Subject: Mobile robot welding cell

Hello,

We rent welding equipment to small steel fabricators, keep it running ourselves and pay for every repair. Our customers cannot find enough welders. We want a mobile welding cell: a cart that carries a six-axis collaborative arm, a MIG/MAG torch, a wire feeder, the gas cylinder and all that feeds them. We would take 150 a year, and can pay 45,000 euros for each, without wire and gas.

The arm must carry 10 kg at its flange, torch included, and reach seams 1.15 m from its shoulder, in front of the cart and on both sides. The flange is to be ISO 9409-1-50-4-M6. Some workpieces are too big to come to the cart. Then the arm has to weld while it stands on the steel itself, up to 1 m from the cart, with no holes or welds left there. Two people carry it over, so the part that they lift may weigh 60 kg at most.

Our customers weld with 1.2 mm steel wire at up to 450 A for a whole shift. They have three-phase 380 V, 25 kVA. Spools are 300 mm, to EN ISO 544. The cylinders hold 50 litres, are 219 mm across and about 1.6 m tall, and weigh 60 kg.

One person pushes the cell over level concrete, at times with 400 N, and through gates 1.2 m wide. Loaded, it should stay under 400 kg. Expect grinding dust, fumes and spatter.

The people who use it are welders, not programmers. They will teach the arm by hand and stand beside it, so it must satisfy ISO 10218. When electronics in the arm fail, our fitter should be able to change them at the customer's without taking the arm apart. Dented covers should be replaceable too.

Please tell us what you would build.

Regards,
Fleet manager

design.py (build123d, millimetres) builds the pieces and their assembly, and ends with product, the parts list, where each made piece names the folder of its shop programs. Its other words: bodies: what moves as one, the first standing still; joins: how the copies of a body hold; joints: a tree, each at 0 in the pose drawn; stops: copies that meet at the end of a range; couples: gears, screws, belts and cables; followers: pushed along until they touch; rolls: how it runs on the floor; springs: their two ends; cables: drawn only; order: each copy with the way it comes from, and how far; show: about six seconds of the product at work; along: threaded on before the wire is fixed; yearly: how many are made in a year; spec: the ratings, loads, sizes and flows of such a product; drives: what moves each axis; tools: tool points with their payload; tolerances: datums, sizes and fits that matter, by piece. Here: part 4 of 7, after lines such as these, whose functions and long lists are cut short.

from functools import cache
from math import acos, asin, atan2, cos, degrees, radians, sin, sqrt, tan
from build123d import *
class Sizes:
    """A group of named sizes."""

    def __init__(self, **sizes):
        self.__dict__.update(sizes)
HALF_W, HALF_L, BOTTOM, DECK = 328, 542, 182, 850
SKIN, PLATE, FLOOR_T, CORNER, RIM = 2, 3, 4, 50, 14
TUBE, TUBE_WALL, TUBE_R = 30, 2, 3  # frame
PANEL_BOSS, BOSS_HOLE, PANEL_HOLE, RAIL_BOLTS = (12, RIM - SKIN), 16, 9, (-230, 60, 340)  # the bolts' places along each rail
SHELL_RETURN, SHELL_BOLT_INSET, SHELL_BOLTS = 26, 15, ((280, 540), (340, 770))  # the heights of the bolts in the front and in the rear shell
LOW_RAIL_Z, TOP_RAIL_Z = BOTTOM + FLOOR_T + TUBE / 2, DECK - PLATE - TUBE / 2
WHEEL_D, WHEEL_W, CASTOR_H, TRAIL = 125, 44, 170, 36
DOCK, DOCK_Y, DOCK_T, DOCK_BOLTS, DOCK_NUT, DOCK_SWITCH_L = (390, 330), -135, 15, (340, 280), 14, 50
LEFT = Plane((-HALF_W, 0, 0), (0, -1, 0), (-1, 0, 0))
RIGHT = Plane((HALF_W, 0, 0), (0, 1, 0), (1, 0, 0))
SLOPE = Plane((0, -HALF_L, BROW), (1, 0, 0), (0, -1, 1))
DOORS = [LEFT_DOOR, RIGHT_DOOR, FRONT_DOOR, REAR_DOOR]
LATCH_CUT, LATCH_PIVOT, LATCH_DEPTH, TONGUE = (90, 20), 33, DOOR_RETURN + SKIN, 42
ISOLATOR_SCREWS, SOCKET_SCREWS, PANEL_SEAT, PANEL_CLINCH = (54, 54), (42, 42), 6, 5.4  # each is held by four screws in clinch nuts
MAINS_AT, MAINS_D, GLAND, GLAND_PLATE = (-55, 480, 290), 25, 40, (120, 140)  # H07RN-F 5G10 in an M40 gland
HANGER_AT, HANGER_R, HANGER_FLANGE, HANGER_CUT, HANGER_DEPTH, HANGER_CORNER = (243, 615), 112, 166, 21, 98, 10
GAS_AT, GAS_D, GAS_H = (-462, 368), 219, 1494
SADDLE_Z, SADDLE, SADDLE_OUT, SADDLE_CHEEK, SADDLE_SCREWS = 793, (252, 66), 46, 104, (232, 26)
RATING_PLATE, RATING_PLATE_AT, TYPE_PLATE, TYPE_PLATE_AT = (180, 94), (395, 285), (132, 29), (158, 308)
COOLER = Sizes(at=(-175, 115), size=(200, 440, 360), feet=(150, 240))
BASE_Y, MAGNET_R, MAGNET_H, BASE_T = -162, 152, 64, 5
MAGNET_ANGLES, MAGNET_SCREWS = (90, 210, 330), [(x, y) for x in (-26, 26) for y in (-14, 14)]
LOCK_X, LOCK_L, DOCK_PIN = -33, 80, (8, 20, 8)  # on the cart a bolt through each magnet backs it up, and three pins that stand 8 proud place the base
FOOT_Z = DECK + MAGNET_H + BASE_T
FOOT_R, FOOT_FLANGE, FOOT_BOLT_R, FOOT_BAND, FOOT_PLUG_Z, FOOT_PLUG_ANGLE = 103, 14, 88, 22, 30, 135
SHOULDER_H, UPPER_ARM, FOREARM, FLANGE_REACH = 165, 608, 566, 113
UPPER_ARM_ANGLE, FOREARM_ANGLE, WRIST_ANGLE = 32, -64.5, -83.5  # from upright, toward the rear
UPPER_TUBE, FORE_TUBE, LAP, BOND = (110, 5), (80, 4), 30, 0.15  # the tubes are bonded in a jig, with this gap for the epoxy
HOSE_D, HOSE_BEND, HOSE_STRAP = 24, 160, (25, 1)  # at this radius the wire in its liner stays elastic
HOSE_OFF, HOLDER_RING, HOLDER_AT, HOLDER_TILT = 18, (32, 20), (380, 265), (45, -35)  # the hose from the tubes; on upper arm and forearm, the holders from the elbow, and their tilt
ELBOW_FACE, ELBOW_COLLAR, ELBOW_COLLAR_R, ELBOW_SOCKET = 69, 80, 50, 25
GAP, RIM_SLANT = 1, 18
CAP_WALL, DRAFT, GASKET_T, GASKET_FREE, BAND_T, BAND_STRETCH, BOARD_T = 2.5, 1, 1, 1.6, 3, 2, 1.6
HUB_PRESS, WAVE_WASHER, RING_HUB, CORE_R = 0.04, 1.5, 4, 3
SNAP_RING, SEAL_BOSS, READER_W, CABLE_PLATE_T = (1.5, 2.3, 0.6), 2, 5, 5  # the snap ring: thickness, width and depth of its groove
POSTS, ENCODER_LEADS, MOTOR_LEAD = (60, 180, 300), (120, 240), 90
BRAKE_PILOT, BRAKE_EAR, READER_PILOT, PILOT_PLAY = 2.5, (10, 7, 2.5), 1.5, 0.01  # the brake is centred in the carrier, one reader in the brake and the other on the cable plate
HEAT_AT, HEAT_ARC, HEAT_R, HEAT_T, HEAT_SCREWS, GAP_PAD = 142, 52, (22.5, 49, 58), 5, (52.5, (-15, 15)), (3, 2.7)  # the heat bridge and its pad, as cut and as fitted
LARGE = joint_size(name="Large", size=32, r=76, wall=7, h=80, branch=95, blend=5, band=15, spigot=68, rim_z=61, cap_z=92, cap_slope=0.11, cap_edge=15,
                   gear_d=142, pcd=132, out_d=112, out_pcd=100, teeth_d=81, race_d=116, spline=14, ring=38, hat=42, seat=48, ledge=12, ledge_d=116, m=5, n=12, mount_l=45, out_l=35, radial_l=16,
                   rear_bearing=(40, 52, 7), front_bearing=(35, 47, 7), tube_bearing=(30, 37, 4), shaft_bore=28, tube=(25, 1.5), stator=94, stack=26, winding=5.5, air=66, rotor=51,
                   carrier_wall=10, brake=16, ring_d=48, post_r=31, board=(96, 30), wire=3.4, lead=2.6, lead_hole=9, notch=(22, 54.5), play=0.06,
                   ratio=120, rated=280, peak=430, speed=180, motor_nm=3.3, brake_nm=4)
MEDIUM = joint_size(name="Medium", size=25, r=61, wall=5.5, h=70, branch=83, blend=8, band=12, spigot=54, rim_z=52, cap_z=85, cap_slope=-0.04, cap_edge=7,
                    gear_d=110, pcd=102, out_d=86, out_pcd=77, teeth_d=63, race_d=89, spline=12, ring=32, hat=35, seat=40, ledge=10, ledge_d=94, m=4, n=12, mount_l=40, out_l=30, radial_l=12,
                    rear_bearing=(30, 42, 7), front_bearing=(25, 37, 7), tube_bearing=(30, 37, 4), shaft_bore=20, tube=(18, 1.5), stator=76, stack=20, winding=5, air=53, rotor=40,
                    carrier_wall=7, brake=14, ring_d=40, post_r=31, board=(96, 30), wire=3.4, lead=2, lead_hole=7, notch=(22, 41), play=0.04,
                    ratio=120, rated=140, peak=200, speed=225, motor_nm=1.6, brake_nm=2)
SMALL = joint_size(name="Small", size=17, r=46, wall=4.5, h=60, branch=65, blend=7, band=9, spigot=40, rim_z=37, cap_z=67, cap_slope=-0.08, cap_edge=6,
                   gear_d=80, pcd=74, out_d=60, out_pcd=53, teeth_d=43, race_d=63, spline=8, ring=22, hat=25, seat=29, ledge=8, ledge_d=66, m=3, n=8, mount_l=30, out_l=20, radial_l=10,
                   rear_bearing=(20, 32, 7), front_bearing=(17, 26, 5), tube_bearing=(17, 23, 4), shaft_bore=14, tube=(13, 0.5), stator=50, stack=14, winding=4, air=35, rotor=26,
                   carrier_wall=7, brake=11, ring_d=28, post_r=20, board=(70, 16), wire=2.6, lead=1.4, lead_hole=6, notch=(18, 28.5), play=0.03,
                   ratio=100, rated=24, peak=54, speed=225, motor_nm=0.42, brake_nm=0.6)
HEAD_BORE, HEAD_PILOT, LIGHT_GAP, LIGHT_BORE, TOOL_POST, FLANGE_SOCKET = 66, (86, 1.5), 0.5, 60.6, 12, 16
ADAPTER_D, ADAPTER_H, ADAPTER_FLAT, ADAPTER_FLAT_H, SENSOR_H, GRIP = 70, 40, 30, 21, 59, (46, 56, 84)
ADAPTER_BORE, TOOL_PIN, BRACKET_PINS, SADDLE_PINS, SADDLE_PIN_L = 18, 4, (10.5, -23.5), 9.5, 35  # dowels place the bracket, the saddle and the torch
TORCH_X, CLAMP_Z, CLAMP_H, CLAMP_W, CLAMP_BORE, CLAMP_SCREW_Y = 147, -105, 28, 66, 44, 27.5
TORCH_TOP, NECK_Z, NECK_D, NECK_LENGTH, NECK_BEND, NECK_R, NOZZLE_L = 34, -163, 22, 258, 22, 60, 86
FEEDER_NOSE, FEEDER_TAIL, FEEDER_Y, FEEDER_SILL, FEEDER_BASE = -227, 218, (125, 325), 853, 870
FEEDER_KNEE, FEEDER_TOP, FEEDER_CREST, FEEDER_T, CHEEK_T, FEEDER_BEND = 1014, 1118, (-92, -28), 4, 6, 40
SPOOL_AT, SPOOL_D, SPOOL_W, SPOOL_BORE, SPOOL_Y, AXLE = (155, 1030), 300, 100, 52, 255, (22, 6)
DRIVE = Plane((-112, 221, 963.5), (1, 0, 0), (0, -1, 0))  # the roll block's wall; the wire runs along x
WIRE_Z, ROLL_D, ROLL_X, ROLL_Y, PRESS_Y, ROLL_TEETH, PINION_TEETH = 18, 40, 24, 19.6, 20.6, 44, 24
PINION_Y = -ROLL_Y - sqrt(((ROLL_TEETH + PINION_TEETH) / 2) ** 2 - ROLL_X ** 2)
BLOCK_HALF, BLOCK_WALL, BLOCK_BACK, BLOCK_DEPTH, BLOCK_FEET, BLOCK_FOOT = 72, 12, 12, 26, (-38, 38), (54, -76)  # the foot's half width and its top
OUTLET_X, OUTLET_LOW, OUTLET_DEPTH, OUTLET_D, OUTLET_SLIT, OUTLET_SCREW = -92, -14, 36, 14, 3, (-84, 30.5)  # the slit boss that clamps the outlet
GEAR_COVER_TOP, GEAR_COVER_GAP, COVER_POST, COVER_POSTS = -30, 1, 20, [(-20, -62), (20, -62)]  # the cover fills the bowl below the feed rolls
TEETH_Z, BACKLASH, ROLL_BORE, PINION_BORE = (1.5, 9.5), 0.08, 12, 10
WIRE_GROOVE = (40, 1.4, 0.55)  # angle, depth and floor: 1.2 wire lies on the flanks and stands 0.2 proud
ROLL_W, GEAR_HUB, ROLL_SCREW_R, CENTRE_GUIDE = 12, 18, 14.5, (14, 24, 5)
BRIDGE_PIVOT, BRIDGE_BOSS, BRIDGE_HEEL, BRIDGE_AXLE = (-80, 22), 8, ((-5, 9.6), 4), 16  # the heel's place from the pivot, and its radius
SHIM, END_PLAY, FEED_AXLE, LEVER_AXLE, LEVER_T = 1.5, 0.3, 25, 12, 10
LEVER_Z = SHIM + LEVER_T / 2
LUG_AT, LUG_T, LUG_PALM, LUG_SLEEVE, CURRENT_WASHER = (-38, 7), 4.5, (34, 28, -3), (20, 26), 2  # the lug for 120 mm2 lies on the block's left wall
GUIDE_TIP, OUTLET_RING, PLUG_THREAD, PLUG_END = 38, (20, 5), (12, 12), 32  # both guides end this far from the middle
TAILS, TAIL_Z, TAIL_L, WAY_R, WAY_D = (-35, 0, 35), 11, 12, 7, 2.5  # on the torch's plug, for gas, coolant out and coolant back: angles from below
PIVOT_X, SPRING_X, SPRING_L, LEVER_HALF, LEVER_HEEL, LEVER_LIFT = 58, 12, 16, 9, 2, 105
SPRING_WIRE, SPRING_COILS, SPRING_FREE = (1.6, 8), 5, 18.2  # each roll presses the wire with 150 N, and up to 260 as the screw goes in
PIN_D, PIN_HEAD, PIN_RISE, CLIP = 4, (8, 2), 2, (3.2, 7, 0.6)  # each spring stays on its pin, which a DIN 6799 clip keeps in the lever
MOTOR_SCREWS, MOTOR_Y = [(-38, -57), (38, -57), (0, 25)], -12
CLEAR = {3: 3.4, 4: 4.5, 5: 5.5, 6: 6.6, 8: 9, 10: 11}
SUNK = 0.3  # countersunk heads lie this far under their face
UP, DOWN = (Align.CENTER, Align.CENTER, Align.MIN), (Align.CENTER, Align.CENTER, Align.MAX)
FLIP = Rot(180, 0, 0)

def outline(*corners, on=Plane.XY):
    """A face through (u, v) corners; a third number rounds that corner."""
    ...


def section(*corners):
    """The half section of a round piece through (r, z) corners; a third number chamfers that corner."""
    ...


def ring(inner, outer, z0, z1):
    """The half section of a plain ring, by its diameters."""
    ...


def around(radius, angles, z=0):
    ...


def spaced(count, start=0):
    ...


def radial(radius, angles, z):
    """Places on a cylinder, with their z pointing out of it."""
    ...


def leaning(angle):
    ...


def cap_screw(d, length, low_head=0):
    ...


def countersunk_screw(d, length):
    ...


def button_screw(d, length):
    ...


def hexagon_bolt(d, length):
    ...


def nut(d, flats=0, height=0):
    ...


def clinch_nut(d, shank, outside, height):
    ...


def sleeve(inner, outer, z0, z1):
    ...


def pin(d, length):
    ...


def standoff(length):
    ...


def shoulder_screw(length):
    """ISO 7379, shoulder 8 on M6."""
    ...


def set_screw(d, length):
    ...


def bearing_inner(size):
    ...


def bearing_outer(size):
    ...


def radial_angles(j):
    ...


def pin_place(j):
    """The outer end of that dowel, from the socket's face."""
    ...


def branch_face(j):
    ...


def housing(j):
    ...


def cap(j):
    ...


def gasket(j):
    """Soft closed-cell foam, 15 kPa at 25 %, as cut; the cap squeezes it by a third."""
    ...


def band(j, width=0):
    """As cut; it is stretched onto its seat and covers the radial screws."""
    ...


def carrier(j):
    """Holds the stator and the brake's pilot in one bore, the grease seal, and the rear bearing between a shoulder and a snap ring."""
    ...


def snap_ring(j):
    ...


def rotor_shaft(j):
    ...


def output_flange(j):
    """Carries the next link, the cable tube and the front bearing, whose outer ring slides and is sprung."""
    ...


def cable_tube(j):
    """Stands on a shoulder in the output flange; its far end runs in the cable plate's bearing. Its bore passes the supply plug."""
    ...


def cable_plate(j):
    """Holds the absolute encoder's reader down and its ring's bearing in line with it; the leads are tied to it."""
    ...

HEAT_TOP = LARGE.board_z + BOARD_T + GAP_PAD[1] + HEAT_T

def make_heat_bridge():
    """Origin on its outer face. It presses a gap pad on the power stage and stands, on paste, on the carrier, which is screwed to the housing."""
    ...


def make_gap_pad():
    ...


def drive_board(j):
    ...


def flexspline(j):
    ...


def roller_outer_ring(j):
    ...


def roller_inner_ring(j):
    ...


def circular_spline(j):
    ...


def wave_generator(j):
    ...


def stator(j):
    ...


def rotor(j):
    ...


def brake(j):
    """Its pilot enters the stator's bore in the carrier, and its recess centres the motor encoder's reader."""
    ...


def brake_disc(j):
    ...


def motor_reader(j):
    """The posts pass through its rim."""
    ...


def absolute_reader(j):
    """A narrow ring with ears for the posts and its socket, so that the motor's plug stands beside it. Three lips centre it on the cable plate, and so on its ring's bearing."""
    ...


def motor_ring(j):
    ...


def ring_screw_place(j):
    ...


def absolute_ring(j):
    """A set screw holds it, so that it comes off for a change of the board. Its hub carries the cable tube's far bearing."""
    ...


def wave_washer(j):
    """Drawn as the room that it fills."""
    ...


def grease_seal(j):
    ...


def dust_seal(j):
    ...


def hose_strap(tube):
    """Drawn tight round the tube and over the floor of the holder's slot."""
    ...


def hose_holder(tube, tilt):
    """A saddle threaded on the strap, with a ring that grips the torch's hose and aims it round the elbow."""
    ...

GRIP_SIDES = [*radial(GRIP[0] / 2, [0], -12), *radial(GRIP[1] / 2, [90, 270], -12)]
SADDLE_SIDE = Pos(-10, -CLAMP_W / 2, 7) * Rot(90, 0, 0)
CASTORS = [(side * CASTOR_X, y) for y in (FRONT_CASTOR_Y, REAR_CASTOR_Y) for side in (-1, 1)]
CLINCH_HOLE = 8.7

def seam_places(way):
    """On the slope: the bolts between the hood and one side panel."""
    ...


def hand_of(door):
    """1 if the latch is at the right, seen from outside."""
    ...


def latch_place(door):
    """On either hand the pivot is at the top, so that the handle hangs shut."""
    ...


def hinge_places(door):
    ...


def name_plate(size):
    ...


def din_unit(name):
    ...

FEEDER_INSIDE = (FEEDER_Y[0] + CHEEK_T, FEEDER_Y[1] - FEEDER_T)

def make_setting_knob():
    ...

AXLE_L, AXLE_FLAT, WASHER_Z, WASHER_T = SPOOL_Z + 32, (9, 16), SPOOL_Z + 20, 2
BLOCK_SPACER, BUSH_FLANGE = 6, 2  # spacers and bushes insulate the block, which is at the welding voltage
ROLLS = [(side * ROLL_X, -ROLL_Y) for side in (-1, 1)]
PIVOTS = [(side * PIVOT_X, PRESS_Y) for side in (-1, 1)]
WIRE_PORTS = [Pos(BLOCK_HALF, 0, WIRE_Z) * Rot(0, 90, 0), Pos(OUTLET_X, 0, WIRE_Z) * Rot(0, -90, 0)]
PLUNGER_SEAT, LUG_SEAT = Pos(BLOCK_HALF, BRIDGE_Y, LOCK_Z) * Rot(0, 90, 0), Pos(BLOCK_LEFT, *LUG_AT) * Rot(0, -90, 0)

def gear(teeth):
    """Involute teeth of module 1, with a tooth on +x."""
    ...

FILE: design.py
@cache
def make_feed_gear():
    hub = GEAR_HUB / 2 - 0.04
    with BuildPart() as part:
        extrude(Pos(0, 0, TEETH_Z[0]) * gear(ROLL_TEETH), TEETH_Z[1] - TEETH_Z[0])
        revolve(section((0, TEETH_Z[1]), (hub, TEETH_Z[1]), (hub, FEED_AXLE - END_PLAY, 0.5), (0, FEED_AXLE - END_PLAY)))
        fillet(part.edges().filter_by(GeomType.CIRCLE).sort_by(Axis.Z)[0], 0.5)
        Hole(ROLL_BORE / 2)
        with Locations(*around(ROLL_SCREW_R, spaced(2, 90), TEETH_Z[1])):
            Hole(2, TEETH_Z[1] - TEETH_Z[0])
    return part.part


GROOVES = (WIRE_Z - TEETH_Z[1], ROLL_W - WIRE_Z + TEETH_Z[1])


@cache
def make_feed_roll():
    """z = 0 on its gear. It slips over the axle's head, and is turned over for its second groove."""
    r, (angle, deep, floor) = ROLL_D / 2, WIRE_GROOVE
    mouth = floor / 2 + (deep + 1) * tan(radians(angle / 2))
    with BuildPart() as part:
        revolve(section((GEAR_HUB / 2, 0, 0.5), (r, 0, 0.5), (r, ROLL_W, 0.5), (GEAR_HUB / 2, ROLL_W, 0.5)))
        for z in GROOVES:
            revolve(section((r - deep, z - floor / 2), (r + 1, z - mouth), (r + 1, z + mouth), (r - deep, z + floor / 2)), mode=Mode.SUBTRACT)
        with Locations(*around(ROLL_SCREW_R, spaced(2, 90), ROLL_W)):
            Hole(CLEAR[4] / 2, ROLL_W)
    return part.part


def make_pinion():
    with BuildPart() as part:
        extrude(Pos(0, 0, TEETH_Z[0]) * gear(PINION_TEETH), TEETH_Z[1] - TEETH_Z[0])
        revolve(section((0, TEETH_Z[1]), (10, TEETH_Z[1]), (10, 19, 0.5), (0, 19)))
        Hole(PINION_BORE / 2)
        with Locations(*radial(10, [0], 14)):
            Hole(2, 8)
    return part.part


@cache
def make_pressure_roll():
    """z = 0 on its lever."""
    low, top = END_PLAY / 2, LEVER_AXLE - END_PLAY / 2
    with BuildPart() as part:
        revolve(section((ROLL_BORE / 2, low, 0.3), (ROLL_D / 2, low, 0.5), (ROLL_D / 2, top, 0.5), (ROLL_BORE / 2, top, 0.3)))
    return part.part


@cache
def make_pressure_lever():
    """Origin on its pivot; x toward the middle of the block. Opened past its dead centre, it stays on its heel."""
    tip, seat = PIVOT_X - 3, PIVOT_X - SPRING_X
    with BuildPart() as part:
        extrude(outline((-LEVER_HALF, -LEVER_HALF, 8.5), (tip, -LEVER_HALF, 3), (tip, LEVER_HALF, 3), (-LEVER_HALF, LEVER_HALF, LEVER_HEEL)), LEVER_T / 2, both=True)
        with Locations(Pos(seat, LEVER_HALF) * Rot(-90, 0, 0)):  # the spring's pin slides here
            Hole(PIN_D / 2)
        Hole(4.025)
        with Locations((PIVOT_X - ROLL_X, 0)):
            Hole(3)
    return part.part


@cache
def make_pressure_screw():
    """z = 0 on its tip. Its head meets the bridge before the spring is solid."""
    with BuildPart() as part:
        revolve(section((0, 0), (5, 0, 0.8), (5, 12), (7, 12), (7, 17), (0, 17)))
    return part.part


@cache
def make_pressure_knob():
    """Moulded round the screw's head, which is at the welding voltage."""
    with BuildPart() as part:
        revolve(section((7, 12), (10, 12, 0.5), (10, 22, 1), (0, 22), (0, 17), (7, 17)))
        with Locations(*around(11, spaced(10), 22)):  # flutes
            Cylinder(1.8, 10, align=DOWN, mode=Mode.SUBTRACT)
    return part.part


CLIP_Z = -2 * LEVER_HALF - PIN_RISE


@cache
def make_spring_pin():
    """z = 0 on the lever, under the spring."""
    r, head, top, groove, low = PIN_D / 2 - 0.03, PIN_HEAD[0] / 2, SPRING_L + PIN_HEAD[1], CLIP[0] / 2, CLIP_Z - CLIP[2] - 0.05
    with BuildPart() as part:
        revolve(section((0, SPRING_L - 38), (r, SPRING_L - 38, 0.4), (r, low), (groove, low), (groove, CLIP_Z), (r, CLIP_Z), (r, SPRING_L), (head, SPRING_L), (head, top, 0.4), (0, top)))
    return part.part


@cache
def make_spring_clip():
    with BuildPart() as part:
        with BuildSketch():
            Circle(CLIP[1] / 2)
            Circle(CLIP[0] / 2, mode=Mode.SUBTRACT)
            Rectangle(CLIP[1], CLIP[0] - 0.4, align=(Align.MIN, Align.CENTER), mode=Mode.SUBTRACT)
        extrude(amount=CLIP[2])
    return part.part


def make_wire_guide():
    tip = GUIDE_TIP - BLOCK_HALF
    with BuildPart() as part:
        revolve(section((1, tip), (2.5, tip), (4, tip + 8), (4, -BLOCK_WALL), (5, -BLOCK_WALL), (5, 0), (7, 0, 0.5), (7, 6, 0.5), (4, 6), (1, -2)))
    return part.part


def make_torch_outlet():
    """z = 0 on the block's boss. It screws onto the torch's plug, is clamped in the boss at any turn, and passes wire and current."""
    (ring_d, ring_h), (d, length), tip, r = OUTLET_RING, PLUG_THREAD, OUTLET_X + GUIDE_TIP, OUTLET_D / 2 - 0.01
    with BuildPart() as part:
        revolve(section((1, tip), (2.5, tip), (r, tip + 18), (r, 0), (ring_d / 2, 0, 0.5), (ring_d / 2, ring_h, 0.5), (d / 2, ring_h), (d / 2, ring_h - length - 1), (1, ring_h - length - 1)))
    return part.part


def tail_places(r=OUTLET_RING[0] / 2):
    """On the torch's plug, with z pointing out of each tail."""
    return radial(r, [-90 - angle for angle in TAILS], TAIL_Z)


def fluid_ways(z):
    """Where the ways for gas and coolant run along the torch's plug."""
    return around(WAY_R, [-90 - angle for angle in TAILS], z)


def make_torch_plug():
    """The end of the hose package. Wire, gas and coolant each have a way of their own in it."""
    (ring_d, ring_h), (d, length) = OUTLET_RING, PLUG_THREAD
    with BuildPart() as part:
        revolve(section((1, ring_h - length), (d / 2, ring_h - length, 0.6), (d / 2, ring_h), (ring_d / 2, ring_h), (ring_d / 2, PLUG_END), (1, PLUG_END)))
        with Locations(*tail_places(ring_d / 2 - 1)):
            Cylinder(2.5, TAIL_L + 1, align=UP)
        with Locations(*tail_places(WAY_R)):
            Cylinder(WAY_D / 2 - 0.1, ring_d, align=UP, mode=Mode.SUBTRACT)
        with Locations(*fluid_ways(PLUG_END)):
            Hole(WAY_D / 2, PLUG_END - TAIL_Z + WAY_D)
    return part.part


def make_plug_sleeve():
    """The insulating grip that is moulded round the torch's plug."""
    (ring_d, ring_h), hose = OUTLET_RING, HOSE_D / 2 + 0.2
    with BuildPart() as part:
        revolve(section((ring_d / 2, ring_h + 0.5), (12, ring_h + 0.5, 0.5), (14.5, PLUG_END - 10), (14.5, PLUG_END + 4, 0.5), (hose, PLUG_END + 4), (hose, PLUG_END), (ring_d / 2, PLUG_END)))
        with Locations(*tail_places(ring_d / 2 - 1)):
            Cylinder(2.5, TAIL_L, align=UP, mode=Mode.SUBTRACT)
    return part.part


LUG_BARREL = Pos(-16, 0, LUG_SLEEVE[0] / 2 + 0.2) * Rot(0, -90, 0)


@cache
def make_welding_lug():
    with BuildPart() as part:
        with BuildSketch():
            with Locations((LUG_PALM[2], 0)):
                SlotOverall(*LUG_PALM[:2])
            Circle(5.25, mode=Mode.SUBTRACT)
        extrude(amount=LUG_T)
        with Locations(LUG_BARREL):
            Cylinder(LUG_SLEEVE[0] / 2, LUG_SLEEVE[1], align=UP)
    return part.part


def make_feed_motor():
    with BuildPart() as part:
        revolve(Pos(0, MOTOR_Y) * section((0, 0), (74, 0, 2), (74, -34, 3), (66, -34), (66, -56, 8), (50, -56), (50, -70, 3), (20, -70), (20, -78, 2), (0, -78)), Axis((0, MOTOR_Y, 0), (0, 0, 1)))
        with Locations(*MOTOR_SCREWS):
            Hole(2.5, 11)
        with Locations((0, PINION_Y)):
            Hole(5.03, 20)
        with Locations(*[Pos(0, MOTOR_Y) * at for at in around(32, spaced(3, 180), -70)]):  # brush caps
            Cylinder(8, 5, align=DOWN)
    return part.part


def make_feed_motor_shaft():
    with BuildPart() as part:
        revolve(section((0, -31.9), (4.99, -31.9), (4.99, 19, 0.5), (0, 19)))
        with Locations((9, 0, 14.5)):
            Box(10, 10, 10, mode=Mode.SUBTRACT)
    return part.part


@cache
def make_flange_nut():
    with BuildPart() as part:
        add(nut(6, 10, 6))
        revolve(ring(6, 14.2, 0, 1.1))
    return part.part


# ================================================================ pieces that share a shape with others
def make_large_housing():
    return housing(LARGE)


def make_large_cap():
    return cap(LARGE)


def make_large_cap_gasket():
    return gasket(LARGE)


def make_large_carrier():
    return carrier(LARGE)


def make_large_rotor_shaft():
    return rotor_shaft(LARGE)


def make_large_output_flange():
    return output_flange(LARGE)


def make_large_cable_tube():
    return cable_tube(LARGE)


def make_large_flexspline():
    return flexspline(LARGE)


def make_large_roller_outer_ring():
    return roller_outer_ring(LARGE)


def make_large_roller_inner_ring():
    return roller_inner_ring(LARGE)


def make_large_circular_spline():
    return circular_spline(LARGE)


def make_large_wave_generator():
    return wave_generator(LARGE)


def make_large_stator():
    return stator(LARGE)


def make_large_rotor():
    return rotor(LARGE)


def make_large_brake():
    return brake(LARGE)


def make_large_brake_disc():
    return brake_disc(LARGE)


def make_large_motor_encoder_reader():
    return motor_reader(LARGE)


def make_large_motor_encoder_ring():
    return motor_ring(LARGE)


def make_large_absolute_encoder_reader():
    return absolute_reader(LARGE)


def make_large_absolute_encoder_ring():
    return absolute_ring(LARGE)


def make_large_grease_seal():
    return grease_seal(LARGE)


def make_large_dust_seal():
    return dust_seal(LARGE)


def make_large_rear_bearing_inner():
    return bearing_inner(LARGE.rear_bearing)


def make_large_rear_bearing_outer():
    return bearing_outer(LARGE.rear_bearing)


def make_large_front_bearing_inner():
    return bearing_inner(LARGE.front_bearing)


def make_large_front_bearing_outer():
    return bearing_outer(LARGE.front_bearing)


def make_large_wave_washer():
    return wave_washer(LARGE)


def make_large_mount_screw():
    return cap_screw(LARGE.m, LARGE.mount_l)


def make_large_output_screw():
    return cap_screw(LARGE.m, LARGE.out_l)


def make_large_radial_screw():
    return countersunk_screw(LARGE.m, LARGE.radial_l)


def make_large_coupling_pin():
    return pin(LARGE.pin, LARGE.radial_l)


def make_large_snap_ring():
    return snap_ring(LARGE)


def make_large_tube_bearing_inner():
    return bearing_inner(LARGE.tube_bearing)


def make_large_tube_bearing_outer():
    return bearing_outer(LARGE.tube_bearing)


def make_medium_housing():
    return housing(MEDIUM)


def make_medium_cap():
    return cap(MEDIUM)


def make_medium_cap_gasket():
    return gasket(MEDIUM)


def make_medium_carrier():
    return carrier(MEDIUM)


def make_medium_rotor_shaft():
    return rotor_shaft(MEDIUM)


def make_medium_output_flange():
    return output_flange(MEDIUM)


def make_medium_cable_tube():
    return cable_tube(MEDIUM)


def make_medium_flexspline():
    return flexspline(MEDIUM)


def make_medium_roller_outer_ring():
    return roller_outer_ring(MEDIUM)


def make_medium_roller_inner_ring():
    return roller_inner_ring(MEDIUM)


def make_medium_circular_spline():
    return circular_spline(MEDIUM)


def make_medium_wave_generator():
    return wave_generator(MEDIUM)


def make_medium_stator():
    return stator(MEDIUM)


def make_medium_rotor():
    return rotor(MEDIUM)


def make_medium_brake():
    return brake(MEDIUM)


def make_medium_brake_disc():
    return brake_disc(MEDIUM)


def make_medium_motor_encoder_reader():
    return motor_reader(MEDIUM)


def make_medium_motor_encoder_ring():
    return motor_ring(MEDIUM)


def make_medium_absolute_encoder_reader():
    return absolute_reader(MEDIUM)


def make_medium_absolute_encoder_ring():
    return absolute_ring(MEDIUM)


def make_medium_grease_seal():
    return grease_seal(MEDIUM)


def make_medium_dust_seal():
    return dust_seal(MEDIUM)


def make_medium_rear_bearing_inner():
    return bearing_inner(MEDIUM.rear_bearing)


def make_medium_rear_bearing_outer():
    return bearing_outer(MEDIUM.rear_bearing)


def make_medium_front_bearing_inner():
    return bearing_inner(MEDIUM.front_bearing)


def make_medium_front_bearing_outer():
    return bearing_outer(MEDIUM.front_bearing)


def make_medium_wave_washer():
    return wave_washer(MEDIUM)


def make_medium_mount_screw():
    return cap_screw(MEDIUM.m, MEDIUM.mount_l)


def make_medium_output_screw():
    return cap_screw(MEDIUM.m, MEDIUM.out_l)


def make_medium_radial_screw():
    return countersunk_screw(MEDIUM.m, MEDIUM.radial_l)


def make_medium_coupling_pin():
    return pin(MEDIUM.pin, MEDIUM.radial_l)


def make_medium_snap_ring():
    return snap_ring(MEDIUM)


def make_medium_tube_bearing_inner():
    return bearing_inner(MEDIUM.tube_bearing)


def make_medium_tube_bearing_outer():
    return bearing_outer(MEDIUM.tube_bearing)


def make_small_housing():
    return housing(SMALL)


def make_small_cap():
    return cap(SMALL)


def make_small_cap_gasket():
    return gasket(SMALL)


def make_small_carrier():
    return carrier(SMALL)


def make_small_rotor_shaft():
    return rotor_shaft(SMALL)


def make_small_output_flange():
    return output_flange(SMALL)


def make_small_cable_tube():
    return cable_tube(SMALL)


def make_small_flexspline():
    return flexspline(SMALL)


def make_small_roller_outer_ring():
    return roller_outer_ring(SMALL)


def make_small_roller_inner_ring():
    return roller_inner_ring(SMALL)


def make_small_circular_spline():
    return circular_spline(SMALL)


def make_small_wave_generator():
    return wave_generator(SMALL)


def make_small_stator():
    return stator(SMALL)


def make_small_rotor():
    return rotor(SMALL)


def make_small_brake():
    return brake(SMALL)


def make_small_brake_disc():
    return brake_disc(SMALL)


def make_small_motor_encoder_reader():
    return motor_reader(SMALL)


def make_small_motor_encoder_ring():
    return motor_ring(SMALL)


def make_small_absolute_encoder_reader():
    return absolute_reader(SMALL)


def make_small_absolute_encoder_ring():
    return absolute_ring(SMALL)


def make_small_grease_seal():
    return grease_seal(SMALL)


def make_small_dust_seal():
    return dust_seal(SMALL)


def make_small_rear_bearing_inner():
    return bearing_inner(SMALL.rear_bearing)


def make_small_rear_bearing_outer():
    return bearing_outer(SMALL.rear_bearing)


def make_small_front_bearing_inner():
    return bearing_inner(SMALL.front_bearing)


def make_small_front_bearing_outer():
    return bearing_outer(SMALL.front_bearing)


def make_small_wave_washer():
    return wave_washer(SMALL)


def make_small_mount_screw():
    return cap_screw(SMALL.m, SMALL.mount_l)


def make_small_output_screw():
    return cap_screw(SMALL.m, SMALL.out_l)


def make_small_radial_screw():
    return countersunk_screw(SMALL.m, SMALL.radial_l)


def make_small_coupling_pin():
    return pin(SMALL.pin, SMALL.radial_l)


def make_small_snap_ring():
    return snap_ring(SMALL)


def make_small_tube_bearing_inner():
    return bearing_inner(SMALL.tube_bearing)


def make_small_tube_bearing_outer():
    return bearing_outer(SMALL.tube_bearing)


def make_large_drive_board():
    return drive_board(LARGE)


def make_small_drive_board():
    return drive_board(SMALL)


def make_large_cable_plate():
    return cable_plate(LARGE)


def make_small_cable_plate():
    return cable_plate(SMALL)


def make_brake_screw():
    return cap_screw(3, 8)


def make_heat_bridge_screw():
    return cap_screw(4, 45)


def make_ring_screw():
    return set_screw(3, RING_HUB)


def make_lower_post():
    return standoff(11)


def make_upper_post():
    return standoff(12)


def make_plate_screw():
    return countersunk_screw(3, 14)


def make_foot_band():
    return band(LARGE, FOOT_BAND)


def make_large_white_band():
    return band(LARGE)


def make_large_band():
    return band(LARGE)


def make_medium_white_band():
    return band(MEDIUM)


def make_medium_band():
    return band(MEDIUM)


def make_small_band():
    return band(SMALL)


def make_small_grey_band():
    return band(SMALL)


def make_upper_hose_strap():
    return hose_strap(UPPER_TUBE)


def make_forearm_hose_strap():
    return hose_strap(FORE_TUBE)


def make_upper_hose_holder():
    return hose_holder(UPPER_TUBE, HOLDER_TILT[0])


def make_forearm_hose_holder():
    return hose_holder(FORE_TUBE, -HOLDER_TILT[1])


def make_foot_bolt():
    return cap_screw(8, 30)


def make_foot_nut():
    return nut(8, 13, 9.2)


def make_foot_tie_screw():
    return button_screw(8, 16)


def make_foot_dowel():
    return pin(6, 12)


def make_dock_pin():
    return pin(*DOCK_PIN[:2])


def make_handle_pin():
    return pin(3, 16)


def make_lock_bolt():
    return cap_screw(8, LOCK_L, low_head=5)


def make_magnet_screw():
    return button_screw(6, 12)


def make_tool_flange_screw():
    return cap_screw(4, 12)


def make_tool_board_post():
    return standoff(TOOL_POST)


def make_tool_board_screw():
    return cap_screw(3, 6)


def make_adapter_dowel():
    return pin(6, 12)


def make_flange_dowel():
    return pin(TOOL_PIN, 12)


def make_bracket_dowel():
    return pin(TOOL_PIN, 12)


def make_saddle_dowel():
    return pin(TOOL_PIN, SADDLE_PIN_L)


def make_side_screw():
    return countersunk_screw(5, 8)


def make_adapter_screw():
    return cap_screw(6, 20)


def make_sensor_screw():
    return cap_screw(5, 20)


def make_grip_screw():
    return cap_screw(5, 20)


def make_bracket_screw():
    return cap_screw(5, 30)


def make_torch_saddle_screw():
    return cap_screw(5, 25)


def make_clamp_screw():
    return cap_screw(5, 25)


def make_gland_nut():
    return nut(GLAND, 46, 5)


def make_clinch_nut():
    return clinch_nut(6, CLINCH_HOLE, 11, 4)


def make_panel_clinch_nut():
    return clinch_nut(4, PANEL_CLINCH, 7.9, 2)


def make_panel_screw():
    return button_screw(4, 12)


def make_dock_bolt():
    return countersunk_screw(8, 35)


def make_dock_nut():
    return sleeve(8, DOCK_NUT, 0, TUBE)


def make_push_rail_washer():
    return sleeve(6.4, 12, 0, 1)


def make_push_rail_screw():
    return button_screw(6, 10)


def make_axle_bolt():
    return hexagon_bolt(10, 70)


def make_axle_nut():
    return nut(10, 16, 11.4)


def make_castor_bolt():
    return hexagon_bolt(8, 30)


def make_rating_plate():
    return name_plate(RATING_PLATE)


def make_type_plate():
    return name_plate(TYPE_PLATE)


def make_hinge_nut():
    return nut(5)


def make_tongue_screw():
    return button_screw(4, 8)


def make_tongue_washer():
    return sleeve(4.3, 12, 0, 1)


def make_saddle_screw():
    return button_screw(6, 12)


def make_unit_bolt():
    return hexagon_bolt(8, 16)


def make_din_rail_screw():
    return button_screw(6, 10)


def make_earth_screw():
    return button_screw(6, 10)


def make_welder_breaker():
    return din_unit("Welder breaker")


def make_branch_breaker():
    return din_unit("Branch breaker")


def make_contactor():
    return din_unit("Contactor")


def make_safety_relay():
    return din_unit("Safety relay")


def make_socket_breaker():
    return din_unit("Socket breaker")


def make_control_supply():
    return din_unit("Control supply")


def make_control_breaker():
    """Guards the thin 24 V leads against the supply's full current."""
    return din_unit("Control breaker")


def make_neutral_terminal():
    return din_unit("Neutral terminal")


def make_earth_terminal():
    return din_unit("Earth terminal")


def make_button_nut():
    return nut(22, 27, 6)


def make_feeder_foot():
    return sleeve(6.6, 20, 0, FEEDER_BASE - FEEDER_T - DECK)


def make_feeder_foot_screw():
    return button_screw(6, 30)


def make_potentiometer_nut():
    return nut(10, 13, 2.5)


def make_green_knob():
    return make_setting_knob()


def make_black_knob():
    return make_setting_knob()


def make_block_spacer():
    return sleeve(6.6, 20, 0, BLOCK_SPACER)


def make_block_screw():
    return cap_screw(6, 20)


def make_outlet_screw():
    return cap_screw(5, 20)


def make_current_bolt():
    return hexagon_bolt(10, 20)


def make_current_washer():
    return sleeve(10.5, 22, 0, CURRENT_WASHER)


def make_motor_screw():
    return countersunk_screw(5, 20)


def make_set_screw():
    return set_screw(4, 6)


def make_feed_roll_bush():
    return sleeve(8.04, 12.04, 3, 23)


def make_feed_roll_axle():
    return shoulder_screw(FEED_AXLE)


def make_feed_roll_screw():
    return button_screw(4, 20)


def make_cover_post():
    return standoff(COVER_POST)


def make_cover_screw():
    return button_screw(3, 6)


def make_bridge_pivot():
    return shoulder_screw(BRIDGE_AXLE)


def make_shim():
    return sleeve(8.1, 14, 0, SHIM - 0.04)


def make_lever_pivot():
    return shoulder_screw(LEVER_AXLE)


def make_pressure_roll_bush():
    return sleeve(8.04, 12.04, 1, 11)


def make_pressure_roll_axle():
    return shoulder_screw(LEVER_AXLE)


def make_pressure_spring():
    return sleeve(SPRING_WIRE[1] - 2 * SPRING_WIRE[0], SPRING_WIRE[1], 0, SPRING_L)


# ================================================================ where things stand
X, Y, Z = Vector(1, 0, 0), Vector(0, 1, 0), Vector(0, 0, 1)
UPPER_WAY, FORE_WAY, WRIST_WAY, TOOL_WAY = leaning(UPPER_ARM_ANGLE), leaning(FOREARM_ANGLE), leaning(WRIST_ANGLE), leaning(WRIST_ANGLE - 90)
CROSSING_1 = Vector(0, BASE_Y, FOOT_Z + SHOULDER_H)  # where each barrel's axis meets its branch's
CROSSING_2 = CROSSING_1 + X * (LARGE.branch + GAP + LARGE.h)
CROSSING_3 = CROSSING_2 + UPPER_WAY * UPPER_ARM
ELBOW = Plane(CROSSING_3 - X * (MEDIUM.h + GAP + ELBOW_FACE), FORE_WAY, X)
CROSSING_4 = ELBOW.origin + FORE_WAY * FOREARM
CROSSING_5 = CROSSING_4 + X * (SMALL.h + GAP + SMALL.branch)
CROSSING_6 = CROSSING_5 + WRIST_WAY * (SMALL.h + GAP + SMALL.branch)


def axis(name, j, k, crossing, to_cap, branch, clocked, case, output, span):
    """k: its number among the joints of its size. case, output: the links that carry its housing and its output flange."""
    origin = crossing - to_cap * j.h
    return Sizes(name=name, j=j, k=k, z=to_cap, x=branch, frame=Plane(origin, branch, to_cap).location, out=Plane(origin, clocked, to_cap).location, case=case, output=output, span=span)


AXES = J1, J2, J3, J4, J5, J6 = [
    axis("base", LARGE, 0, CROSSING_1, Z, X, X, "shoulder link", "cart", (-360, 360)),
    axis("shoulder", LARGE, 1, CROSSING_2, X, UPPER_WAY, Z, "upper arm", "shoulder link", (UPPER_ARM_ANGLE - 360, UPPER_ARM_ANGLE + 360)),
    axis("elbow", MEDIUM, 0, CROSSING_3, X, -UPPER_WAY, FORE_WAY, "upper arm", "forearm", (FOREARM_ANGLE - UPPER_ARM_ANGLE - 160, FOREARM_ANGLE - UPPER_ARM_ANGLE + 160)),
    axis("wrist 1", SMALL, 0, CROSSING_4, -X, -FORE_WAY, -WRIST_WAY, "forearm", "wrist link 1", (-360, 360)),
    axis("wrist 2", SMALL, 1, CROSSING_5, -WRIST_WAY, -X, -TOOL_WAY, "wrist link 1", "wrist link 2", (-360, 360)),
    axis("tool roll", SMALL, 2, CROSSING_6, -TOOL_WAY, -WRIST_WAY, WRIST_WAY, "wrist link 2", "tool", (-360, 360))]


def in_case(j, *places):
    return [a.frame * at for a in AXES if a.j is j for at in places or [Location()]]


def on_output(j, *places):
    return [a.out * at for a in AXES if a.j is j for at in places or [Location()]]


def branch_of(a):
    return a.frame * branch_face(a.j).location


def face_of(a):
    """The face of the piece that takes this joint's output flange."""
    return a.out * Pos(0, 0, -GAP)


def sockets(j):
    """Every face of this size that is held by radial screws: the outputs, then the ends of the arm tubes."""
    return [face_of(a) for a in AXES if a.j is j] + [branch_of(a) for a in (J2, J3, J4) if a.j is j]


def radial_screws(j):
    return [face * at for face in sockets(j) for at in radial(j.groove_r - j.sunk, radial_angles(j), -j.band / 2)]


def coupling_pins(j):
    return [face * pin_place(j) * FLIP for face in sockets(j)]


def mount_screws(j):
    return in_case(j, *[at * FLIP for at in around(j.pcd / 2, spaced(j.n, 180 / j.n), j.spline)])


def output_screws(j):
    return on_output(j, *[at * FLIP for at in around(j.out_pcd / 2, spaced(j.n), j.spigot_z + j.m + 0.5)])


HEAT_BRIDGES = in_case(LARGE, Rot(0, 0, HEAT_AT) * Pos(0, 0, HEAT_TOP) * FLIP)
FOOT = Pos(0, BASE_Y, FOOT_Z)
MAGNETS = [Pos(0, BASE_Y, DECK) * Rot(0, 0, a) * Pos(MAGNET_R, 0) for a in MAGNET_ANGLES]
ARM_SOCKET = FOOT * radial(LARGE.r, [FOOT_PLUG_ANGLE], FOOT_PLUG_Z)[0]
TOOL = J6.out * Pos(0, 0, SMALL.h - FLANGE_REACH)
NECK = TOOL * Pos(TORCH_X, 0, NECK_Z)
CLAMP = TOOL * Pos(TORCH_X, 0, CLAMP_Z)
GRIP_TOP = TOOL * Pos(0, 0, -ADAPTER_H - SENSOR_H)
WHEELS = [Pos(x, y + TRAIL * (y > 0), WHEEL_D / 2) * Rot(0, 90, 0) for x, y in CASTORS]
HINGES = [door.wall * at for door in DOORS for at in hinge_places(door)]
PANELS = [(-1, LEFT), (1, RIGHT)]
RAILS = [Rot(0, 0, 90), Rot(0, 0, 90) * FLIP]
CORNERS = [wall * Pos(way * y, z) * Rot(0, 0, turn if way > 0 else 90 - turn) for way, wall in PANELS
           for y, z, turn in ((CORNER - HALF_L, BOTTOM + CORNER, 180), (HALF_L - CORNER, BOTTOM + CORNER, 270), (HALF_L - CORNER, DECK - CORNER, 0))]

RAIL_BOSSES = [wall * Pos(way * y, z, -SKIN) for way, wall in PANELS for z in (LOW_RAIL_Z, TOP_RAIL_Z) for y in RAIL_BOLTS]
SHELL_BOSSES = [wall * Pos(way * end * (HALF_L - SHELL_BOLT_INSET), z, -SKIN) for way, wall in PANELS for end, heights in zip((-1, 1), SHELL_BOLTS) for z in heights]
SEAMS = [SLOPE * at for way, _ in PANELS for at in seam_places(way)]
LATCHES = [door.wall * latch_place(door) for door in DOORS]
TONGUES = [at * Pos(0, LATCH_PIVOT, -LATCH_DEPTH - 0.05) * Rot(0, 0, 90 - 90 * hand_of(door)) for at, door in zip(LATCHES, DOORS)]
SIDE_SCREWS = [*(GRIP_TOP * at for at in GRIP_SIDES), CLAMP * SADDLE_SIDE]
SHELF = Pos(-HALF_W, GAS_AT[1], BOTTOM)
SADDLE_AT = LEFT * Pos(-GAS_AT[1], SADDLE_Z)
HANGER = RIGHT * Pos(*HANGER_AT)
SPOOL = Plane((SPOOL_AT[0], FEEDER_INSIDE[1], SPOOL_AT[1]), X, -Y).location
UPRIGHT = Rot(90, 0, 0)  # stands a plate drawn in x and z up, its thickness toward -y
LEVERS = [DRIVE * Pos(x, y, LEVER_Z) * Rot(0, 180 * (x > 0), 0) for x, y in PIVOTS]
SPRINGS = [DRIVE * Pos(side * SPRING_X, PRESS_Y + LEVER_HALF, LEVER_Z) * Rot(-90, 0, 0) for side in (-1, 1)]
MESH = degrees(atan2(-ROLL_Y - PINION_Y, ROLL_X))  # from the pinion to the right roll
ROLL_TURNS = [a + 180 + 180 / ROLL_TEETH + (a - 90) * PINION_TEETH / ROLL_TEETH for a in (180 - MESH, MESH)]
GEARS = [DRIVE * Pos(*at) * Rot(0, 0, turn) for at, turn in zip(ROLLS, ROLL_TURNS)]
PRESSURE_ROLLS = [DRIVE * Pos(x, PRESS_Y, SHIM + LEVER_T) for x, _ in ROLLS]
PANE_AT, BRAKE_SPRING = Pos(0, FEEDER_INSIDE[0]) * UPRIGHT, SPOOL * Pos(0, 0, WASHER_Z + WASHER_T)
PINION = DRIVE * Pos(0, PINION_Y) * Rot(0, 0, 90)
INLET_AT, OUTLET_AT = (DRIVE * at for at in WIRE_PORTS)
LUG, PLUNGER_AT = DRIVE * LUG_SEAT, DRIVE * PLUNGER_SEAT
MAINS = Plane(MAINS_AT, -X, Y).location
WORK_CLAMP = Pos(COOLER.at[0] + 85, COOLER.at[1] + 10, BOTTOM + FLOOR_T + COOLER.size[2]) * Rot(0, 0, 180)
UPPER_STRAP, FOREARM_STRAP = Plane(CROSSING_3 - UPPER_WAY * HOLDER_AT[0], -X, UPPER_WAY).location, Plane(ELBOW.origin + FORE_WAY * HOLDER_AT[1], X, FORE_WAY).location


if __name__ == "__main__":
    assembly = Compound(children=[
        *[at * make_large_housing() for at in in_case(LARGE)],  # Large housing
        *[at * make_large_cap() for at in in_case(LARGE)],  # Large cap
        *[at * make_large_cap_gasket() for at in in_case(LARGE, LARGE.rim.location)],  # Large cap gasket
        *[at * make_large_carrier() for at in in_case(LARGE)],  # Large carrier
        *[at * make_large_rotor_shaft() for at in in_case(LARGE)],  # Large rotor shaft
        *[at * make_large_output_flange() for at in on_output(LARGE)],  # Large output flange
        *[at * make_large_cable_tube() for at in on_output(LARGE)],  # Large cable tube
        *[at * make_large_flexspline() for at in in_case(LARGE)],  # Large flexspline
        *[at * make_large_roller_outer_ring() for at in in_case(LARGE)],  # Large roller outer ring
        *[at * make_large_roller_inner_ring() for at in on_output(LARGE)],  # Large roller inner ring
        *[at * make_large_circular_spline() for at in on_output(LARGE)],  # Large circular spline
        *[at * make_large_wave_generator() for at in in_case(LARGE)],  # Large wave generator
        *[at * make_large_stator() for at in in_case(LARGE)],  # Large stator
        *[at * make_large_rotor() for at in in_case(LARGE)],  # Large rotor
        *[at * make_large_brake() for at in in_case(LARGE)],  # Large brake
        *[at * make_large_brake_disc() for at in in_case(LARGE)],  # Large brake disc
        *[at * make_large_motor_encoder_reader() for at in in_case(LARGE)],  # Large motor encoder reader
        *[at * make_large_motor_encoder_ring() for at in in_case(LARGE)],  # Large motor encoder ring
        *[at * make_large_absolute_encoder_reader() for at in in_case(LARGE)],  # Large absolute encoder reader
        *[at * make_large_absolute_encoder_ring() for at in on_output(LARGE)],  # Large absolute encoder ring
        *[at * make_large_grease_seal() for at in in_case(LARGE)],  # Large grease seal
        *[at * make_large_dust_seal() for at in in_case(LARGE)],  # Large dust seal
        *[at * make_large_rear_bearing_inner() for at in in_case(LARGE, Pos(0, 0, LARGE.seat))],  # Large rear bearing inner
        *[at * make_large_rear_bearing_outer() for at in in_case(LARGE, Pos(0, 0, LARGE.seat))],  # Large rear bearing outer
        *[at * make_large_front_bearing_inner() for at in in_case(LARGE, Pos(0, 0, -2) * FLIP)],  # Large front bearing inner
        *[at * make_large_front_bearing_outer() for at in on_output(LARGE, Pos(0, 0, -2) * FLIP)],  # Large front bearing outer
        *[at * make_large_wave_washer() for at in on_output(LARGE)],  # Large wave washer
        *[at * make_large_mount_screw() for at in mount_screws(LARGE)],  # Large mount screw
        *[at * make_large_output_screw() for at in output_screws(LARGE)],  # Large output screw
        *[at * make_large_radial_screw() for at in radial_screws(LARGE)],  # Large radial screw
        *[at * make_large_coupling_pin() for at in coupling_pins(LARGE)],  # Large coupling pin
        *[at * make_large_snap_ring() for at in in_case(LARGE)],  # Large snap ring
        *[at * make_large_tube_bearing_inner() for at in on_output(LARGE, Pos(0, 0, LARGE.plate_z))],  # Large tube bearing inner
        *[at * make_large_tube_bearing_outer() for at in in_case(LARGE, Pos(0, 0, LARGE.plate_z))],  # Large tube bearing outer
        *[at * make_medium_housing() for at in in_case(MEDIUM)],  # Medium housing
        *[at * make_medium_cap() for at in in_case(MEDIUM)],  # Medium cap
        *[at * make_medium_cap_gasket() for at in in_case(MEDIUM, MEDIUM.rim.location)],  # Medium cap gasket
        *[at * make_medium_carrier() for at in in_case(MEDIUM)],  # Medium carrier
        *[at * make_medium_rotor_shaft() for at in in_case(MEDIUM)],  # Medium rotor shaft
        *[at * make_medium_output_flange() for at in on_output(MEDIUM)],  # Medium output flange
        *[at * make_medium_cable_tube() for at in on_output(MEDIUM)],  # Medium cable tube
        *[at * make_medium_flexspline() for at in in_case(MEDIUM)],  # Medium flexspline
        *[at * make_medium_roller_outer_ring() for at in in_case(MEDIUM)],  # Medium roller outer ring
        *[at * make_medium_roller_inner_ring() for at in on_output(MEDIUM)],  # Medium roller inner ring
        *[at * make_medium_circular_spline() for at in on_output(MEDIUM)],  # Medium circular spline
        *[at * make_medium_wave_generator() for at in in_case(MEDIUM)],  # Medium wave generator
        *[at * make_medium_stator() for at in in_case(MEDIUM)],  # Medium stator
        *[at * make_medium_rotor() for at in in_case(MEDIUM)],  # Medium rotor
        *[at * make_medium_brake() for at in in_case(MEDIUM)],  # Medium brake
        *[at * make_medium_brake_disc() for at in in_case(MEDIUM)],  # Medium brake disc
        *[at * make_medium_motor_encoder_reader() for at in in_case(MEDIUM)],  # Medium motor encoder reader
        *[at * make_medium_motor_encoder_ring() for at in in_case(MEDIUM)],  # Medium motor encoder ring
        *[at * make_medium_absolute_encoder_reader() for at in in_case(MEDIUM)],  # Medium absolute encoder reader
        *[at * make_medium_absolute_encoder_ring() for at in on_output(MEDIUM)],  # Medium absolute encoder ring
        *[at * make_medium_grease_seal() for at in in_case(MEDIUM)],  # Medium grease seal
        *[at * make_medium_dust_seal() for at in in_case(MEDIUM)],  # Medium dust seal
        *[at * make_medium_rear_bearing_inner() for at in in_case(MEDIUM, Pos(0, 0, MEDIUM.seat))],  # Medium rear bearing inner
        *[at * make_medium_rear_bearing_outer() for at in in_case(MEDIUM, Pos(0, 0, MEDIUM.seat))],  # Medium rear bearing outer
        *[at * make_medium_front_bearing_inner() for at in in_case(MEDIUM, Pos(0, 0, -2) * FLIP)],  # Medium front bearing inner
        *[at * make_medium_front_bearing_outer() for at in on_output(MEDIUM, Pos(0, 0, -2) * FLIP)],  # Medium front bearing outer
        *[at * make_medium_wave_washer() for at in on_output(MEDIUM)],  # Medium wave washer
        *[at * make_medium_mount_screw() for at in mount_screws(MEDIUM)],  # Medium mount screw
        *[at * make_medium_output_screw() for at in output_screws(MEDIUM)],  # Medium output screw
        *[at * make_medium_radial_screw() for at in radial_screws(MEDIUM)],  # Medium radial screw
        *[at * make_medium_coupling_pin() for at in coupling_pins(MEDIUM)],  # Medium coupling pin
        *[at * make_medium_snap_ring() for at in in_case(MEDIUM)],  # Medium snap ring
        *[at * make_medium_tube_bearing_inner() for at in on_output(MEDIUM, Pos(0, 0, MEDIUM.plate_z))],  # Medium tube bearing inner
        *[at * make_medium_tube_bearing_outer() for at in in_case(MEDIUM, Pos(0, 0, MEDIUM.plate_z))],  # Medium tube bearing outer
        *[at * make_small_housing() for at in in_case(SMALL)],  # Small housing
        *[at * make_small_cap() for at in in_case(SMALL)],  # Small cap
        *[at * make_small_cap_gasket() for at in in_case(SMALL, SMALL.rim.location)],  # Small cap gasket
        *[at * make_small_carrier() for at in in_case(SMALL)],  # Small carrier
        *[at * make_small_rotor_shaft() for at in in_case(SMALL)],  # Small rotor shaft
        *[at * make_small_output_flange() for at in on_output(SMALL)],  # Small output flange
        *[at * make_small_cable_tube() for at in on_output(SMALL)],  # Small cable tube
        *[at * make_small_flexspline() for at in in_case(SMALL)],  # Small flexspline
        *[at * make_small_roller_outer_ring() for at in in_case(SMALL)],  # Small roller outer ring
        *[at * make_small_roller_inner_ring() for at in on_output(SMALL)],  # Small roller inner ring
        *[at * make_small_circular_spline() for at in on_output(SMALL)],  # Small circular spline
        *[at * make_small_wave_generator() for at in in_case(SMALL)],  # Small wave generator
        *[at * make_small_stator() for at in in_case(SMALL)],  # Small stator
        *[at * make_small_rotor() for at in in_case(SMALL)],  # Small rotor
        *[at * make_small_brake() for at in in_case(SMALL)],  # Small brake
        *[at * make_small_brake_disc() for at in in_case(SMALL)],  # Small brake disc
        *[at * make_small_motor_encoder_reader() for at in in_case(SMALL)],  # Small motor encoder reader
        *[at * make_small_motor_encoder_ring() for at in in_case(SMALL)],  # Small motor encoder ring
        *[at * make_small_absolute_encoder_reader() for at in in_case(SMALL)],  # Small absolute encoder reader
        *[at * make_small_absolute_encoder_ring() for at in on_output(SMALL)],  # Small absolute encoder ring
        *[at * make_small_grease_seal() for at in in_case(SMALL)],  # Small grease seal
        *[at * make_small_dust_seal() for at in in_case(SMALL)],  # Small dust seal
        *[at * make_small_rear_bearing_inner() for at in in_case(SMALL, Pos(0, 0, SMALL.seat))],  # Small rear bearing inner
        *[at * make_small_rear_bearing_outer() for at in in_case(SMALL, Pos(0, 0, SMALL.seat))],  # Small rear bearing outer
        *[at * make_small_front_bearing_inner() for at in in_case(SMALL, Pos(0, 0, -2) * FLIP)],  # Small front bearing inner
        *[at * make_small_front_bearing_outer() for at in on_output(SMALL, Pos(0, 0, -2) * FLIP)],  # Small front bearing outer
        *[at * make_small_wave_washer() for at in on_output(SMALL)],  # Small wave washer
        *[at * make_small_mount_screw() for at in mount_screws(SMALL)],  # Small mount screw
        *[at * make_small_output_screw() for at in output_screws(SMALL)],  # Small output screw
        *[at * make_small_radial_screw() for at in radial_screws(SMALL)],  # Small radial screw
        *[at * make_small_coupling_pin() for at in coupling_pins(SMALL)],  # Small coupling pin
        *[at * make_small_snap_ring() for at in in_case(SMALL)],  # Small snap ring
        *[at * make_small_tube_bearing_inner() for at in on_output(SMALL, Pos(0, 0, SMALL.plate_z))],  # Small tube bearing inner
        *[at * make_small_tube_bearing_outer() for at in in_case(SMALL, Pos(0, 0, SMALL.plate_z))],  # Small tube bearing outer
        *[a.frame * Pos(0, 0, a.j.board_z) * make_large_drive_board() for a in AXES[:3]],  # Large drive board
        *[a.frame * Pos(0, 0, a.j.board_z) * make_small_drive_board() for a in AXES[3:]],  # Small drive board
        *[a.frame * Pos(0, 0, a.j.plate_z) * make_large_cable_plate() for a in AXES[:3]],  # Large cable plate
        *[a.frame * Pos(0, 0, a.j.plate_z) * make_small_cable_plate() for a in AXES[3:]],  # Small cable plate
        *[a.frame * at * make_brake_screw() for a in AXES for at in around(a.j.ear_r, POSTS, a.j.brake_z + BRAKE_EAR[2])],  # Brake screw
        *[at * make_heat_bridge() for at in HEAT_BRIDGES],  # Heat bridge
        *[at * make_gap_pad() for at in HEAT_BRIDGES],  # Gap pad
        *[at * place * FLIP * make_heat_bridge_screw() for at in HEAT_BRIDGES for place in around(*HEAT_SCREWS)],  # Heat bridge screw
        *[a.out * ring_screw_place(a.j) * make_ring_screw() for a in AXES],  # Ring screw
        *[a.frame * at * make_lower_post() for a in AXES for at in around(a.j.post_r, POSTS, a.j.reader_z + 2)],  # Lower post
        *[a.frame * at * make_upper_post() for a in AXES for at in around(a.j.post_r, POSTS, a.j.board_z + BOARD_T)],  # Upper post
        *[a.frame * at * make_plate_screw() for a in AXES for at in around(a.j.post_r, POSTS, a.j.plate_z + CABLE_PLATE_T - SUNK)],  # Plate screw
        face_of(J1) * make_foot_band(),  # Foot band-1
        face_of(J2) * make_large_white_band(),  # Large white band-1
        branch_of(J2) * make_large_band(),  # Large band-1
        face_of(J3) * make_medium_white_band(),  # Medium white band-1
        branch_of(J3) * make_medium_band(),  # Medium band-1
